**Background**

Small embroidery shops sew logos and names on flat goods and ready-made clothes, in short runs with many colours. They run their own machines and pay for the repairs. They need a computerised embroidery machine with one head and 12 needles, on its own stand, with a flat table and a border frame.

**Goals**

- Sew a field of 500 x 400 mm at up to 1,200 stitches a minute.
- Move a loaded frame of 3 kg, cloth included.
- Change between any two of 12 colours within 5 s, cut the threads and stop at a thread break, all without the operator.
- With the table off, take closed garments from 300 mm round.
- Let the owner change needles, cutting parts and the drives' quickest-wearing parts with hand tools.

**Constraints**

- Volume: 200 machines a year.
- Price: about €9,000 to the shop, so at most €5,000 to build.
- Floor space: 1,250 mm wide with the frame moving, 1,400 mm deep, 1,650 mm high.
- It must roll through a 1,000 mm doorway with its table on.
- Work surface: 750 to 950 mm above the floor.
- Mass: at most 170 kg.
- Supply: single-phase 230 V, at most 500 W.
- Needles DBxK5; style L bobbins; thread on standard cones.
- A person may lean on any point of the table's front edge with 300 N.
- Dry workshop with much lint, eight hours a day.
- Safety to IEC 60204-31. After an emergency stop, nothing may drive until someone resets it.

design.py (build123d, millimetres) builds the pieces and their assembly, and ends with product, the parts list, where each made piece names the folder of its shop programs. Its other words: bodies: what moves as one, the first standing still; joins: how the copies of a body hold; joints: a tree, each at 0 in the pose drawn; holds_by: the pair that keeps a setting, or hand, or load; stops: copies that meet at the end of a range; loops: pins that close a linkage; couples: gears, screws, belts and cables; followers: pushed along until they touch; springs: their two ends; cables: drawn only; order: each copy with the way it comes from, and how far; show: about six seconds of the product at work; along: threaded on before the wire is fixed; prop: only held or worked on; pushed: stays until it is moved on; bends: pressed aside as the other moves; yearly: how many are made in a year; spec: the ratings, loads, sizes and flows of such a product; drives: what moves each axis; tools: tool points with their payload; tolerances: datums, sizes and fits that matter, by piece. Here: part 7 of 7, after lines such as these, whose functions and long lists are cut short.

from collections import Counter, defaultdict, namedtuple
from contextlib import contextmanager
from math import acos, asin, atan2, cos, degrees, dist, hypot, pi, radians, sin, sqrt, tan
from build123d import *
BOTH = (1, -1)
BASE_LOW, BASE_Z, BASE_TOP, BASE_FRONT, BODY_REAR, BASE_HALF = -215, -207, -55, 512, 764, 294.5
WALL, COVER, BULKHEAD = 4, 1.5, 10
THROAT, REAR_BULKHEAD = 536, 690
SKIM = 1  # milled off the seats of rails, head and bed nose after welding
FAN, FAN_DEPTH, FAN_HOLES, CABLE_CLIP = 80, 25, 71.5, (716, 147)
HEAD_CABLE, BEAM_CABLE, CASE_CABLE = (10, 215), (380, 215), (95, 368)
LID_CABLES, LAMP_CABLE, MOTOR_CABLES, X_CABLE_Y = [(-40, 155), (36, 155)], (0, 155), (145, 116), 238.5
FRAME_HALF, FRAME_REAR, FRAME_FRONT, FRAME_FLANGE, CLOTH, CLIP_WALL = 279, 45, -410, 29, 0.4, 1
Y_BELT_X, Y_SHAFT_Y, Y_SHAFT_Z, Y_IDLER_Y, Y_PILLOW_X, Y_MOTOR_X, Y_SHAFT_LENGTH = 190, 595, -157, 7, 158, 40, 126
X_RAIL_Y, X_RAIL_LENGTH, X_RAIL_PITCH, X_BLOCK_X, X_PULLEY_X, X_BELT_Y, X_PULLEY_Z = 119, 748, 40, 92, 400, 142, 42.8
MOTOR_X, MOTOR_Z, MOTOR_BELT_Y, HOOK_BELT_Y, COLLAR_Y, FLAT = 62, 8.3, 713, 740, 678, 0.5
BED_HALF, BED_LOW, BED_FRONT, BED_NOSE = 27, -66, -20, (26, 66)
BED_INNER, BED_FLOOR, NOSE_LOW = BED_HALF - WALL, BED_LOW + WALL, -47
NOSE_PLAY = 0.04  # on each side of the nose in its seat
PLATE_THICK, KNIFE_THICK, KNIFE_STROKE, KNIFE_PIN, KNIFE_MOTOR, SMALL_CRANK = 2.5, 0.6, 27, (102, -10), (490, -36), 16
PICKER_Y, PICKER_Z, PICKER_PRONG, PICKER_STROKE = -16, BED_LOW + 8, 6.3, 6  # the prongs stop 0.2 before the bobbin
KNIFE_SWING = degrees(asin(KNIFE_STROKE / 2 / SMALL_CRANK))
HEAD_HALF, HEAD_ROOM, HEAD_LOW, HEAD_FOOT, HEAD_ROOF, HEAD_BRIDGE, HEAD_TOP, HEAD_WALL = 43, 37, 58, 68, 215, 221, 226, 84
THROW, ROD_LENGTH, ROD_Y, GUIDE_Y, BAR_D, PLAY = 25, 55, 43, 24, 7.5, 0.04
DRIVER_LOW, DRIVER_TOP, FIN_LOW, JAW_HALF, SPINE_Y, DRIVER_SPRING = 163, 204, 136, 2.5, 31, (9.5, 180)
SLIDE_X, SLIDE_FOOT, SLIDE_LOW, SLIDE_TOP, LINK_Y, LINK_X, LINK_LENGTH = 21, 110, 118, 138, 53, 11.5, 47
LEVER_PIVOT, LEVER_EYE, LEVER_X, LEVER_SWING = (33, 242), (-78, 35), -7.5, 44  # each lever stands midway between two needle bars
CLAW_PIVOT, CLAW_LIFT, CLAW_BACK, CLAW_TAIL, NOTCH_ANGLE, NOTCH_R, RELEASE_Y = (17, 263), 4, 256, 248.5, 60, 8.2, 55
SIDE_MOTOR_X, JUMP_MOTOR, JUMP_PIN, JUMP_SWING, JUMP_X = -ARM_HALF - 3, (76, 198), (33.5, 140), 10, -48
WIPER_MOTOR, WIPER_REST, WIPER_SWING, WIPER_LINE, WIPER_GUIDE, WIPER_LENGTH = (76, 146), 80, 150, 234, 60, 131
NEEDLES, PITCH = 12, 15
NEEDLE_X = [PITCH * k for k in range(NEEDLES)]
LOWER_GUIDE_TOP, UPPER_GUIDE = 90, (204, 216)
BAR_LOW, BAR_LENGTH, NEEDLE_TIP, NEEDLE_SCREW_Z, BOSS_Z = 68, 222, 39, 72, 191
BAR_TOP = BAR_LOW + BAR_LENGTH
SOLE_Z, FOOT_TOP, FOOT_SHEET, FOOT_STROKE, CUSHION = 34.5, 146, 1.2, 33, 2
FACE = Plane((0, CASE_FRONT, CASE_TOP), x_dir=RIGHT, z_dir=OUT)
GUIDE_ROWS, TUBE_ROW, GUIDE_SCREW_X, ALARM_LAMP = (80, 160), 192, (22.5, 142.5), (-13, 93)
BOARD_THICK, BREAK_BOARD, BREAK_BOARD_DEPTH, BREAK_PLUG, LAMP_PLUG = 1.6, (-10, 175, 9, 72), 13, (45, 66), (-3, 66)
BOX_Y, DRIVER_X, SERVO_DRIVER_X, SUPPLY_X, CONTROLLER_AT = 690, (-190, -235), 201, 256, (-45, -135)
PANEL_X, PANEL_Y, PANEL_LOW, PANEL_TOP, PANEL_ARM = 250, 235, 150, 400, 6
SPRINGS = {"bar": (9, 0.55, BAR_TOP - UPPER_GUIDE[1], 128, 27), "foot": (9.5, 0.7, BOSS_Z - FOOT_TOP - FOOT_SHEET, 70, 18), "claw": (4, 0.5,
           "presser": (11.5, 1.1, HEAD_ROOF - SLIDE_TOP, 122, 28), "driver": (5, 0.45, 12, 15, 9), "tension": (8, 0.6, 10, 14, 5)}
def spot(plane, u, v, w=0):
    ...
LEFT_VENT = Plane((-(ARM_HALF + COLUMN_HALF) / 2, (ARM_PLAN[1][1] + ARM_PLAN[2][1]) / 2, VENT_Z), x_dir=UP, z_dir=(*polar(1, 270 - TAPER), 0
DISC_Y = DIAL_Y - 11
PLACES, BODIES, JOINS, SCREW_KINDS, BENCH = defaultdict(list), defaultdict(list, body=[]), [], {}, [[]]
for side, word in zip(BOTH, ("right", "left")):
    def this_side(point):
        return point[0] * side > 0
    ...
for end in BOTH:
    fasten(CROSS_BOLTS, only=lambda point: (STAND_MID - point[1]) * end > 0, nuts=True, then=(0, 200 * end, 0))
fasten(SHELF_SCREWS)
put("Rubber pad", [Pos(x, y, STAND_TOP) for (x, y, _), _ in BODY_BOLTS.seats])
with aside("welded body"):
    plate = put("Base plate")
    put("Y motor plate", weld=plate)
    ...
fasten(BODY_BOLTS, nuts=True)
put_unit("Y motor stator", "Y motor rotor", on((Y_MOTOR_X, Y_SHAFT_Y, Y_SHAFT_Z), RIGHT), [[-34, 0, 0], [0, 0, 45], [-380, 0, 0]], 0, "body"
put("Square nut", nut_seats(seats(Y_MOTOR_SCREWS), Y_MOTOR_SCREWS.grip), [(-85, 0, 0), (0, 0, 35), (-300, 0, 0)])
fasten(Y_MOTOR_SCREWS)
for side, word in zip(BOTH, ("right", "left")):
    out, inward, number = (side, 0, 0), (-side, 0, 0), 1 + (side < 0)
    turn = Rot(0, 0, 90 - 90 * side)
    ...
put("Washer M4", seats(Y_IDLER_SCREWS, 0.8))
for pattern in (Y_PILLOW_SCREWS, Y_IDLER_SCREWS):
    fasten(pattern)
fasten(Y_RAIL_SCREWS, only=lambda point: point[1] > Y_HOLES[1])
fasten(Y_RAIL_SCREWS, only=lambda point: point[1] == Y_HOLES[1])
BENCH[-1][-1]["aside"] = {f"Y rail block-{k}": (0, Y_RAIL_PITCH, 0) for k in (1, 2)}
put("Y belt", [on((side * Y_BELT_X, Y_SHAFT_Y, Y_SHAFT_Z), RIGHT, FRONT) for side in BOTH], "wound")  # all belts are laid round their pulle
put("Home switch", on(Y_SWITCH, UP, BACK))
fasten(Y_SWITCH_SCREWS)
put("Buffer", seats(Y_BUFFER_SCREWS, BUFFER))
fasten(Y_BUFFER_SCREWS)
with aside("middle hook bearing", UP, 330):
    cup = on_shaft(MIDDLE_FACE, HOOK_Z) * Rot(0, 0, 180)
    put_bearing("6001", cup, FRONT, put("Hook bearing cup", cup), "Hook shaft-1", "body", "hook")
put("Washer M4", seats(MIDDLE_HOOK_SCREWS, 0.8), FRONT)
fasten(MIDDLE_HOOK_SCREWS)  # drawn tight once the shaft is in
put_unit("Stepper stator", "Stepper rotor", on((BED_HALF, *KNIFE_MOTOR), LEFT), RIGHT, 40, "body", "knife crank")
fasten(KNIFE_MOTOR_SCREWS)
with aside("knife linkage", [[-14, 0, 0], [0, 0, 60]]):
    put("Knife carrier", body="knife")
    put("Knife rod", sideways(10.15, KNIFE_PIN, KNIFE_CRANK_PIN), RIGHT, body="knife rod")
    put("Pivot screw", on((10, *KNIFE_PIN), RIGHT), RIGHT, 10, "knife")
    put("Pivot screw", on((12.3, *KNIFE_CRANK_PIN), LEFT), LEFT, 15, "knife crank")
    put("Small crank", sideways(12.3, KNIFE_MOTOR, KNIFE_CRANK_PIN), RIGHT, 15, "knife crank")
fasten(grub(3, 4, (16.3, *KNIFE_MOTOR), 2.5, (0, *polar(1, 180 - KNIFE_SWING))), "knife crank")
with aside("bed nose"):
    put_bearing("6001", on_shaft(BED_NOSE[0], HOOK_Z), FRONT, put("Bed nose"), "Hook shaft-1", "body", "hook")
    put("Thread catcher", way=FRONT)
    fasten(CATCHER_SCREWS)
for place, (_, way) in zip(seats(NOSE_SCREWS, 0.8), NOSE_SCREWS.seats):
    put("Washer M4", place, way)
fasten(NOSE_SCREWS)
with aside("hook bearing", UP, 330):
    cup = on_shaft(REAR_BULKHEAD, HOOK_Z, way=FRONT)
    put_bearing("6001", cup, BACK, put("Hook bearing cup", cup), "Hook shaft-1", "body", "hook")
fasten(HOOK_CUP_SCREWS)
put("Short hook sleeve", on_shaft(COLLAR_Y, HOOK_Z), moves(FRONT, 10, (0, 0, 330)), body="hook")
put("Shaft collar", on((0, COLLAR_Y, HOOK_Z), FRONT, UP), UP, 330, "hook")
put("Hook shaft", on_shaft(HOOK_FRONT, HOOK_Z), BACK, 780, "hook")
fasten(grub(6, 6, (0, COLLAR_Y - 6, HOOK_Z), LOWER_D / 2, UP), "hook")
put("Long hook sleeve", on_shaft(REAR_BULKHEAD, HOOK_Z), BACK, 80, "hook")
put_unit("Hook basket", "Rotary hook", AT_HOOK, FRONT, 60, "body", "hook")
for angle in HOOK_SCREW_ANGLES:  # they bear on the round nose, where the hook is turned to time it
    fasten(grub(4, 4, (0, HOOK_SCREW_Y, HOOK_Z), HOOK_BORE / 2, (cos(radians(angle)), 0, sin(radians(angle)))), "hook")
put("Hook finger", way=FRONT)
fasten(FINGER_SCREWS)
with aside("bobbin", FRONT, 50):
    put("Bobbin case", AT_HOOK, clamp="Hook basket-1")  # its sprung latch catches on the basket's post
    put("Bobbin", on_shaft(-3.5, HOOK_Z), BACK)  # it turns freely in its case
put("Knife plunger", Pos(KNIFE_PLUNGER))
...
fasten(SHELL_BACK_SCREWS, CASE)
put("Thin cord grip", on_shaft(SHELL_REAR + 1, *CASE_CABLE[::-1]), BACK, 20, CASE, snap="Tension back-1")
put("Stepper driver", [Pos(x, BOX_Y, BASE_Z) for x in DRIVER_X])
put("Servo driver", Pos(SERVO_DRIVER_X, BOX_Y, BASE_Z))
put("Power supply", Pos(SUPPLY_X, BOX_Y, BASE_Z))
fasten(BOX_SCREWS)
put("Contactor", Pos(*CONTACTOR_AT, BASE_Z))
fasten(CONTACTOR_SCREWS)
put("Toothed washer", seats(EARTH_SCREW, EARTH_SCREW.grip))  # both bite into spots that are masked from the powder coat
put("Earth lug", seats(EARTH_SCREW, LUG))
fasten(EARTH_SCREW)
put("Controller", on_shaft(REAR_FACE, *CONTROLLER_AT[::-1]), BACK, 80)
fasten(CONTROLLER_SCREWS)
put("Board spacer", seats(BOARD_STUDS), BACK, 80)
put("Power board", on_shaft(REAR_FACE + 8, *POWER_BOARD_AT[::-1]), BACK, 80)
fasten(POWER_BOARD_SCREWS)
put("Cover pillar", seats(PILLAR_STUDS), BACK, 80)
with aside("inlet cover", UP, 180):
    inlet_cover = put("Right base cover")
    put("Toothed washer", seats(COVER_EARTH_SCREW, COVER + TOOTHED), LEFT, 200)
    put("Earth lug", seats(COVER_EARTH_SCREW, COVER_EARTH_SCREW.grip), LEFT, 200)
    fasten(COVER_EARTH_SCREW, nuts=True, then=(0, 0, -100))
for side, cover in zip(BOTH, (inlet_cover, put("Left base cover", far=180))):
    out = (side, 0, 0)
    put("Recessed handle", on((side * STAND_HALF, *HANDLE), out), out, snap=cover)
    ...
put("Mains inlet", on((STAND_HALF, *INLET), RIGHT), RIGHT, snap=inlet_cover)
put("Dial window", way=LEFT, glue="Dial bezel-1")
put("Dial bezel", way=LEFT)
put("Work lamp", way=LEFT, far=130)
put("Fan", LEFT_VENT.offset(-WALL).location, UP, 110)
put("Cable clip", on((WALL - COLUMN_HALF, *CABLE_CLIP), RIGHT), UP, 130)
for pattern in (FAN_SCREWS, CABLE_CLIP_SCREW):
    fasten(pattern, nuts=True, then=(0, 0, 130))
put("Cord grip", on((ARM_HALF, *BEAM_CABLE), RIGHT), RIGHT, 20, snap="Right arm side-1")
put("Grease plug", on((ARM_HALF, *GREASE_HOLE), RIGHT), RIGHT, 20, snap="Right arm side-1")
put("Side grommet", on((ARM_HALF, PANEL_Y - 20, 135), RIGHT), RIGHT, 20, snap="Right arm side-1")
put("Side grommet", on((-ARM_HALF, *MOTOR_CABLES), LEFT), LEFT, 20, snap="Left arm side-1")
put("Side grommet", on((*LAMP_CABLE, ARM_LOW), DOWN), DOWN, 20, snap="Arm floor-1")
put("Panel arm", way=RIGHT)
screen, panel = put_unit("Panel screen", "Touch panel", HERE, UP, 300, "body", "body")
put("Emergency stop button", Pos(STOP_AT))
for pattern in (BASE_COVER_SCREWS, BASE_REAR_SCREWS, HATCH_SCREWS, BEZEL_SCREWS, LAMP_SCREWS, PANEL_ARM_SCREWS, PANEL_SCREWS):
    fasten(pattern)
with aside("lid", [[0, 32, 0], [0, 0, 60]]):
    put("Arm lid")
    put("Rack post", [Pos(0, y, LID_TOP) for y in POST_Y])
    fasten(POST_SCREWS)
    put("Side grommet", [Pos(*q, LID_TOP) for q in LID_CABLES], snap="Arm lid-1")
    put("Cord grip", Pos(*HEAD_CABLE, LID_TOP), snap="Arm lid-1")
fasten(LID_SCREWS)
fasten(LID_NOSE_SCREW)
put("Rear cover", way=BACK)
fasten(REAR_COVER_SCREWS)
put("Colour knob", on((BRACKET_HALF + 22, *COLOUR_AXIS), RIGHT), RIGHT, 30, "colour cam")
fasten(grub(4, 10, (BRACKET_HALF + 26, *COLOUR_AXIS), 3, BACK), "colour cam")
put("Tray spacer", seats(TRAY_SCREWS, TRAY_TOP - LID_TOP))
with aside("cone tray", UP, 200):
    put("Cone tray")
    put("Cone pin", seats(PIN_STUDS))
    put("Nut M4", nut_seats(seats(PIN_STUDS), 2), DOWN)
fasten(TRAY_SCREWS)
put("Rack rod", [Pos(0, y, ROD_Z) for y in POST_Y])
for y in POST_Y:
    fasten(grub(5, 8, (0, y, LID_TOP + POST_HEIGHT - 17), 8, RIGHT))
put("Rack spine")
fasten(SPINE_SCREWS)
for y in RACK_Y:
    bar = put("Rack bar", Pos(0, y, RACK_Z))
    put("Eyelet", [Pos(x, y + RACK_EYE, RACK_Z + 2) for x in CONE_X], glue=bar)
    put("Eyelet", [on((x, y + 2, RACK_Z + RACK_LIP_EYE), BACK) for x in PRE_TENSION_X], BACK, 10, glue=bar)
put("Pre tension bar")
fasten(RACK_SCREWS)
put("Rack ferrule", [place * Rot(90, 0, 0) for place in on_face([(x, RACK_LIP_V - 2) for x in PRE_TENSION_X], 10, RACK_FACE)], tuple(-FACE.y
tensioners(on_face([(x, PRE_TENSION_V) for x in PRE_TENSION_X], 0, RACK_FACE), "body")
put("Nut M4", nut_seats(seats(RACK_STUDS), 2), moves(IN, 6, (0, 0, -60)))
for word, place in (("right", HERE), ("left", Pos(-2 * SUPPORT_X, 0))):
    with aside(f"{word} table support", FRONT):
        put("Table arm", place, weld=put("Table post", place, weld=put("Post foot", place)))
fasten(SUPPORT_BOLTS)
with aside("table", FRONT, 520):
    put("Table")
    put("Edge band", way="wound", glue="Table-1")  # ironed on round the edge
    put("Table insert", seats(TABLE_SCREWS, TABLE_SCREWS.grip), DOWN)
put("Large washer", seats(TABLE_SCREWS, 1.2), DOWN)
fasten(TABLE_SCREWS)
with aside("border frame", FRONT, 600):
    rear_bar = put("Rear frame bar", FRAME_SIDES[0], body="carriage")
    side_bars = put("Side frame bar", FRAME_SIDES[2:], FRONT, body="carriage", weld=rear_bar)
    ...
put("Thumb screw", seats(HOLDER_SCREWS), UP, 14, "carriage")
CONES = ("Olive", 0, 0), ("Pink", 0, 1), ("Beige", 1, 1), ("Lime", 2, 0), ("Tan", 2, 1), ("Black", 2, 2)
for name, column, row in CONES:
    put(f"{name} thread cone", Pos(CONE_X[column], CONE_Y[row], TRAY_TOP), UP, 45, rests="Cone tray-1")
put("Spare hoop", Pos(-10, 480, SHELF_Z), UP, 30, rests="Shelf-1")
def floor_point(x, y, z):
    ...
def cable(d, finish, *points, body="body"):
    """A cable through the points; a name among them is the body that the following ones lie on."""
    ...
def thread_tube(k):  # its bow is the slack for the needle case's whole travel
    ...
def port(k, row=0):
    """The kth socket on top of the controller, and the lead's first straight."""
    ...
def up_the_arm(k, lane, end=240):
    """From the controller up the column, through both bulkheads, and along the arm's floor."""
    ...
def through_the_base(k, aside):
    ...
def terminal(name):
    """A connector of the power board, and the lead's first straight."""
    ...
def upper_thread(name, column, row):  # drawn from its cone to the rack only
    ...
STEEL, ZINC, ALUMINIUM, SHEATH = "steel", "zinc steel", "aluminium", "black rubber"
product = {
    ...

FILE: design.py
    "followers": [
        {"joint": "driver", "between": ["Needle driver-1", "Dowel 4x40-1"], "toward": -1},
        {"joint": "presser lever", "between": ["Presser roller-1", "Presser cam-1"], "toward": 1},
        {"joint": "presser link", "between": ["Presser roller-3", "Presser guide-1"], "toward": -1},
        {"joint": "presser slide", "between": ["Presser slide-1", "Presser roller-2"], "toward": -1},
        {"joint": "rocker", "between": ["Take up roller-1", "Take up cam-1"], "pushed": True},
        {"joint": "take-up", "between": [LEVERS[0], "Take up rocker-1"], "pushed": True},
        *[{"joint": claw, "between": [f"Lever claw-{k + 1}", "Release cam-1", LEVERS[k]], "toward": -1} for k, claw in enumerate(CLAWS)],
        {"joint": "needle bar", "between": ["Bar boss-1", "Needle driver-1"], "pushed": True},
        {"joint": "presser foot", "between": ["Presser foot-1", FOOT_CUSHIONS[0], "Presser buffer-1"], "toward": -1},
    ],
    "springs": [
        {"copy": "Bar spring-1", "from": [CASE, floor_point(0, 0, UPPER_GUIDE[1])], "to": ["needle bar", floor_point(0, 0, BAR_TOP)]},
        {"copy": "Foot spring-1", "from": ["presser foot", floor_point(0, 0, FOOT_TOP + FOOT_SHEET)], "to": ["needle bar", floor_point(0, 0, BOSS_Z)]},
        {"copy": "Presser spring-1", "from": ["presser slide", floor_point(SLIDE_X, GUIDE_Y, SLIDE_TOP)], "to": ["body", floor_point(SLIDE_X, GUIDE_Y, HEAD_ROOF)]},
        *[{"copy": CLAW_SPRINGS[k], "from": [CLAWS[k], floor_point(*CLAW_SEATS[k])],
           "to": [CASE, floor_point(x + LEVER_X, LEVER_PIVOT[0], CLAW_BACK + SPRINGS["claw"][2])]} for k, x in enumerate(NEEDLE_X)],
        {"copy": "Driver spring-1", "from": ["driver", floor_point(DRIVER_SPRING[0], GUIDE_Y, DRIVER_SPRING[1])],
         "to": ["driver carrier", floor_point(DRIVER_SPRING[0], GUIDE_Y + SPRINGS["driver"][2], DRIVER_SPRING[1])]},
    ],
    "bends": [["Thread catcher-1", "Moving knife-1"], ["Holder tape-1", "Wiper hook-1"]],
    "drives": [
        {"joint": "y", "by": ["Y motor stator-1", "Y motor rotor-1"], "rated": 190, "peak": 280, "speed": 300},
        {"joint": "x", "by": ["X motor stator-1", "X motor rotor-1"], "rated": 125, "peak": 195, "speed": 300},
        {"joint": "main shaft", "by": ["Main motor stator-1", "Main motor rotor-1"], "rated": 1.9, "peak": 5.5, "speed": 7200},
        {"joint": "knife crank", "by": ["Stepper stator-1", "Stepper rotor-1"], "rated": 0.3, "peak": 0.45, "speed": 1000},
        {"joint": "jump", "by": ["Stepper stator-2", "Stepper rotor-2"], "rated": 0.3, "peak": 0.45, "speed": 1500},
        {"joint": "wiper crank", "by": ["Stepper stator-3", "Stepper rotor-3"], "rated": 0.3, "peak": 0.45, "speed": 900},
        {"joint": "needle case", "by": ["Stepper stator-4", "Stepper rotor-4"], "rated": 45, "peak": 68, "speed": 50},
        {"joint": "picker", "by": ["Picker solenoid-1", "Picker plunger-1"], "rated": 3, "peak": 3, "speed": 100},
    ],
    "tools": [{"on": "Rear frame bar-1", "at": floor_point(0, FRAME_REAR, 10), "payload_kg": 3}],
    # Rail           Source                               Load
    # 230 V, 3 A     mains inlet (switch, 6.3 A fuse)     power supply and, through two poles of the contactor, servo driver; the earth wire has its own screws in the base plate and the inlet's cover
    # 24 V, 10 A     power supply                         power board, which divides it:
    #   logic, 2 A   fuse F1                              controller, touch panel, work lamp, fan, home switches
    #   drives, 6 A  fuse F2, relay K1, contactor         both stepper drivers and the controller's motor and picker outputs
    # 5 V, 0.3 A     regulator U1 on the power board      thread break board, alarm lamp, zero sensor and needle position encoder, by way of the controller
    # The emergency stop lies in the coil circuit of K1 and of the contactor. Each of them cuts the drives rail; the contactor also takes the mains off the servo driver.
    # K1 holds itself, so that both stay off until the reset key is pressed. K1 closes first, without load, and the contactor takes the drivers' inrush.
    #
    # Motor or sensor                 Driver or input            Cable
    # main motor and its encoder      servo driver               "main motor", "main encoder"
    # Y motor                         stepper driver 1           "Y motor"
    # X motor, X home switch          stepper driver 2, input    "beam" (seven cores), "X home switch"
    # knife, jump, wiper, colour      controller, outputs 1-4    one each, with the encoder's cores
    # picker solenoid, lamp, fan      controller, outputs 5-7    "picker", "work lamp", "fan"
    # Y home, zero, needle position   controller, inputs         one each
    # thread break board              controller, input          "tension base"
    "cables": [
        cable(5, SHEATH, (266, 560, -160), (252, 564, -150), (244, 595, -108), (250, 620, -100), (250, 632, -100)),  # mains to the power supply
        cable(5, SHEATH, (266, 550, -160), (248, 552, -148), (215, 585, -110), (165, 630, -110), (147, 660, -135), (147, 662, BASE_Z + 50)),  # mains to the contactor
        cable(5, SHEATH, (165, 662, BASE_Z + 50), (165, 662, -138), (170, 672, -122), (183, 676, -119)),  # mains, on to the servo driver
        cable(2.5, "#9ab520 plastic", (266, 572, -170), (256, 578, -172), (262, 600, -188), (271, 612, BASE_Z + 1)),  # earth
        cable(2.5, "#9ab520 plastic", (280, 612, BASE_Z + 1.5), (284, 611, BASE_Z + 3), (287, 606, -190), (288, 600, -150), (BASE_HALF - 1, 600, -134.5)),  # earth, on to the inlet's cover
        cable(5, SHEATH, *terminal("supply"), (110, 745, -93), (150, 756, -93), (225, 757, -93), (250, 748, -93)),  # 24 V
        cable(3, SHEATH, *terminal("logic"), (32, 733, -93), (22, 728, -93), (15, 727, -93)),  # logic rail
        cable(2.5, SHEATH, *terminal("sensors"), (27, 731, -123), (15, 731, -123)),  # 5 V rail
        cable(4, SHEATH, *terminal("drives"), (70, 745, -165), (120, 742, -140), (143, 730, -138), (147, 728, BASE_Z + 50)),  # drives rail, to the contactor
        cable(3, SHEATH, *terminal("contactor"), (100, 738, -158), (125, 730, -165), (138, 728, -165)),  # contactor coil
        cable(4, SHEATH, (165, 728, BASE_Z + 50), (165, 734, -142), (150, 754, -150), (100, 756, -178), (-150, 756, -173), (-175, 756, -173), (-190, 748, -173)),  # drives rail, to the first driver
        cable(4, SHEATH, (-190, 748, -185), (-212, 757, -185), (-235, 748, -185)),  # drives rail, on to the second driver
        cable(3, SHEATH, (165, 728, BASE_Z + 50), (163, 734, -136), (140, 752, -135), (45, 750, -150), (26, 730, -160), (15, 727, -162)),  # drives rail, to the controller's motor and picker outputs
        cable(3, SHEATH, *terminal("servo"), (116, 735, -165), (130, 720, -125), (160, 715, -118), (183, 715, -119)),  # servo enable
        cable(3, SHEATH, *port(14), (20, 716, -56), (90, 718, -50), (110, 720, -70), (150, 720, -88), (179, 720, -90)),  # servo command

        *[cable(3, SHEATH, *port(0, k), (-108, 715 + 12 * k, -68), (-135, 715 + 12 * k, -90), (x + 10, 715 + 12 * k, -112), (x, 715 + 12 * k, -131)) for k, x in enumerate(DRIVER_X)],  # step and direction
        cable(6, SHEATH, (179, 660, -100), (130, 660, -95), (75, 660, -60), (MOTOR_X, 660, MOTOR_Z - 30)),  # main motor
        cable(4, SHEATH, (179, 642, -90), (130, 638, -85), (75, 610, -55), (MOTOR_X, 605, MOTOR_Z - 30)),  # main encoder
        cable(6, SHEATH, (-190, 650, -131), (-165, 640, -98), (-35, 605, -85), (0, 600, Y_SHAFT_Z + 43)),  # Y motor
        cable(7, SHEATH, (-235, 650, -131), (-205, 640, -88), (-120, 610, -72), (-75, 585, 0), (-20, 570, 130), (15, 520, 140), (28, 430, 190), (50, *BEAM_CABLE), (80, *BEAM_CABLE),
              (215, 420, 215), "beam", (330, 250, 60), (358, X_CABLE_Y, X_PULLEY_Z), (372, X_CABLE_Y, X_PULLEY_Z), (388, 237, X_PULLEY_Z)),  # beam
        cable(3, SHEATH, (-380, 136, 20), (-365, 144, 17), (-300, 144, 16), (300, 144, 16), (336, 146, 21), (340, 160, 22), (342, 220, 24), (360, X_CABLE_Y, X_PULLEY_Z - 18), (372, X_CABLE_Y, X_PULLEY_Z - 18), (386, 235.5, 28), body="beam"),  # X home switch
        cable(3, SHEATH, *through_the_base(4, 6), (0, 650, -70), (150, 570, -100), (200, 560, -135), (206, 525, -165), (206, 480, -166.2), (206, 70, -166.2), (206, 41.5, -166)),  # Y home switch
        cable(4, SHEATH, *through_the_base(3, 0), (20, 590, -76), (50, 550, -80), (50, 525, -80), (47, 495, KNIFE_MOTOR[1] - 21)),  # knife motor
        cable(3, SHEATH, *through_the_base(2, -6), (-20, 580, -55), (-10, 548, -55), (-10, 500, -57), (-12, 110, -58), (4, 60, -58), "hook door", (0, 21, -58)),  # picker
        cable(4, SHEATH, *up_the_arm(3, -54, 200), (-50, 165, 114), (-62, 147, 117), (-76, 147, 118), (-88, 120, 150), (-88, 101, 166), (-88, 92, JUMP_MOTOR[1] - 21)),  # jump motor
        cable(4, SHEATH, *up_the_arm(4, -48, 200), (-45, 160, 112), (-62, 143, 115), (-76, 142, 114), (-88, 105, 108), (-88, 85, WIPER_MOTOR[1] - 21)),  # wiper motor
        cable(5, SHEATH, *up_the_arm(5, -42), (-42, 175, 135), (-40, 155, 200), (-40, 155, 260), (-40, 140, 276), (-40, 118, 277)),  # colour motor
        cable(3, SHEATH, *up_the_arm(6, -34), (-8, 178, 118), (0, 157, 108), (0, 154, 96), (0, 149, 94), (0, 143, 94.5)),  # work lamp
        cable(3, SHEATH, *port(1), (-88, 716, 90), (-93, 726, 128), (-93, CABLE_CLIP[0], CABLE_CLIP[1] - 9), (-80, 705, 128), (-66, REAR_BULKHEAD, 120), (-52, THROAT + 20, 138), (-54, THROAT - 10, 142),
              spot(LEFT_VENT, -20, FAN / 2, -WALL - FAN_DEPTH + 3)),  # fan
        cable(3, SHEATH, *up_the_arm(7, 0, DISC_Y + 6)),  # zero sensor
        cable(3, SHEATH, *up_the_arm(8, 36), (36, 175, 135), (36, 155, 200), (36, 155, 262), (36, 135, 288), (36, 110, 290)),  # needle position encoder
        cable(7, SHEATH, *up_the_arm(9, 43, 255), (36, 222, 145), (22, 215, 215), (*HEAD_CABLE, 250), (*HEAD_CABLE, 275), (18, 190, 325), CASE, (CASE_CABLE[0], 100, CASE_CABLE[1]),
              (CASE_CABLE[0], 72, CASE_CABLE[1]), (55, 45, 348), spot(FACE, *BREAK_PLUG, -BREAK_BOARD_DEPTH - BOARD_THICK)),  # tension base
        cable(5, SHEATH, *up_the_arm(10, 52, 280), (44, 238, 124), (58, 217, 135), (75, 216, 135), (195, 217, 122), (PANEL_X - 30, 217, PANEL_LOW)),  # touch panel
        cable(3, SHEATH, *terminal("stop"), (55, 750, -70), (-30, 752, -60), (-55, 748, -15), (-50, 730, 70), (-45, REAR_BULKHEAD, 115), (50, THROAT + 30, 138), (52, THROAT - 20, 136), (55, 400, 121), (55, 280, 120),
              (42, 225, 128), (58, 212, 135), (75, 212, 135), (225, 211, 118), (PANEL_X, 217, PANEL_LOW)),  # emergency stop and reset key
        cable(3, SHEATH, *[spot(FACE, *q) for q in ((*ALARM_LAMP, 0), (*ALARM_LAMP, -14), (-8, 78, -30), (*LAMP_PLUG, -24), (*LAMP_PLUG, -BREAK_BOARD_DEPTH - BOARD_THICK))], body=CASE),  # alarm lamp
        *[thread_tube(k) for k in range(NEEDLES)],
        *[upper_thread(*cone) for cone in CONES],
    ],
    "order": BENCH[0],
    "show": [
        {"move": {"x": -130, "y": 240}, "seconds": 1},
        {"move": {"main shaft": 1080, "x": -100, "y": 215}, "seconds": 1.5, "steady": True},
        {"move": {"main shaft": 2160, "x": -70, "y": 240}, "seconds": 1.5, "steady": True},
        {"move": {"knife crank": 2 * KNIFE_SWING, "picker": PICKER_STROKE, "jump": JUMP_SWING}, "seconds": 0.2},
        {"move": {"main shaft": 2520, "knife crank": 0}, "seconds": 0.4},
        {"move": {"wiper crank": WIPER_SWING, "picker": 0, "jump": 0}, "seconds": 0.25},
        {"move": {"wiper crank": 0}, "seconds": 0.25},
        {"move": {"needle case": 6 * PITCH, "x": 160, "y": 120}, "seconds": 1.8},
        {"move": {"needle case": 0, "x": 0, "y": 0}, "seconds": 1.8},
    ],
    "tolerances": {name: {"general": "ISO 2768-mK", "features": [{"at": [side * (BED_INNER + SKIM - play), sum(BED_NOSE) / 2, NOSE_LOW / 2], "place": NOSE_PLAY / 2} for side in BOTH]}
                   for name, play in (("Bed channel", 0), ("Bed nose", NOSE_PLAY))},
    "spec": {"grams": 140000, "volts": 230, "watts": 500, "rpm": 1200},
}
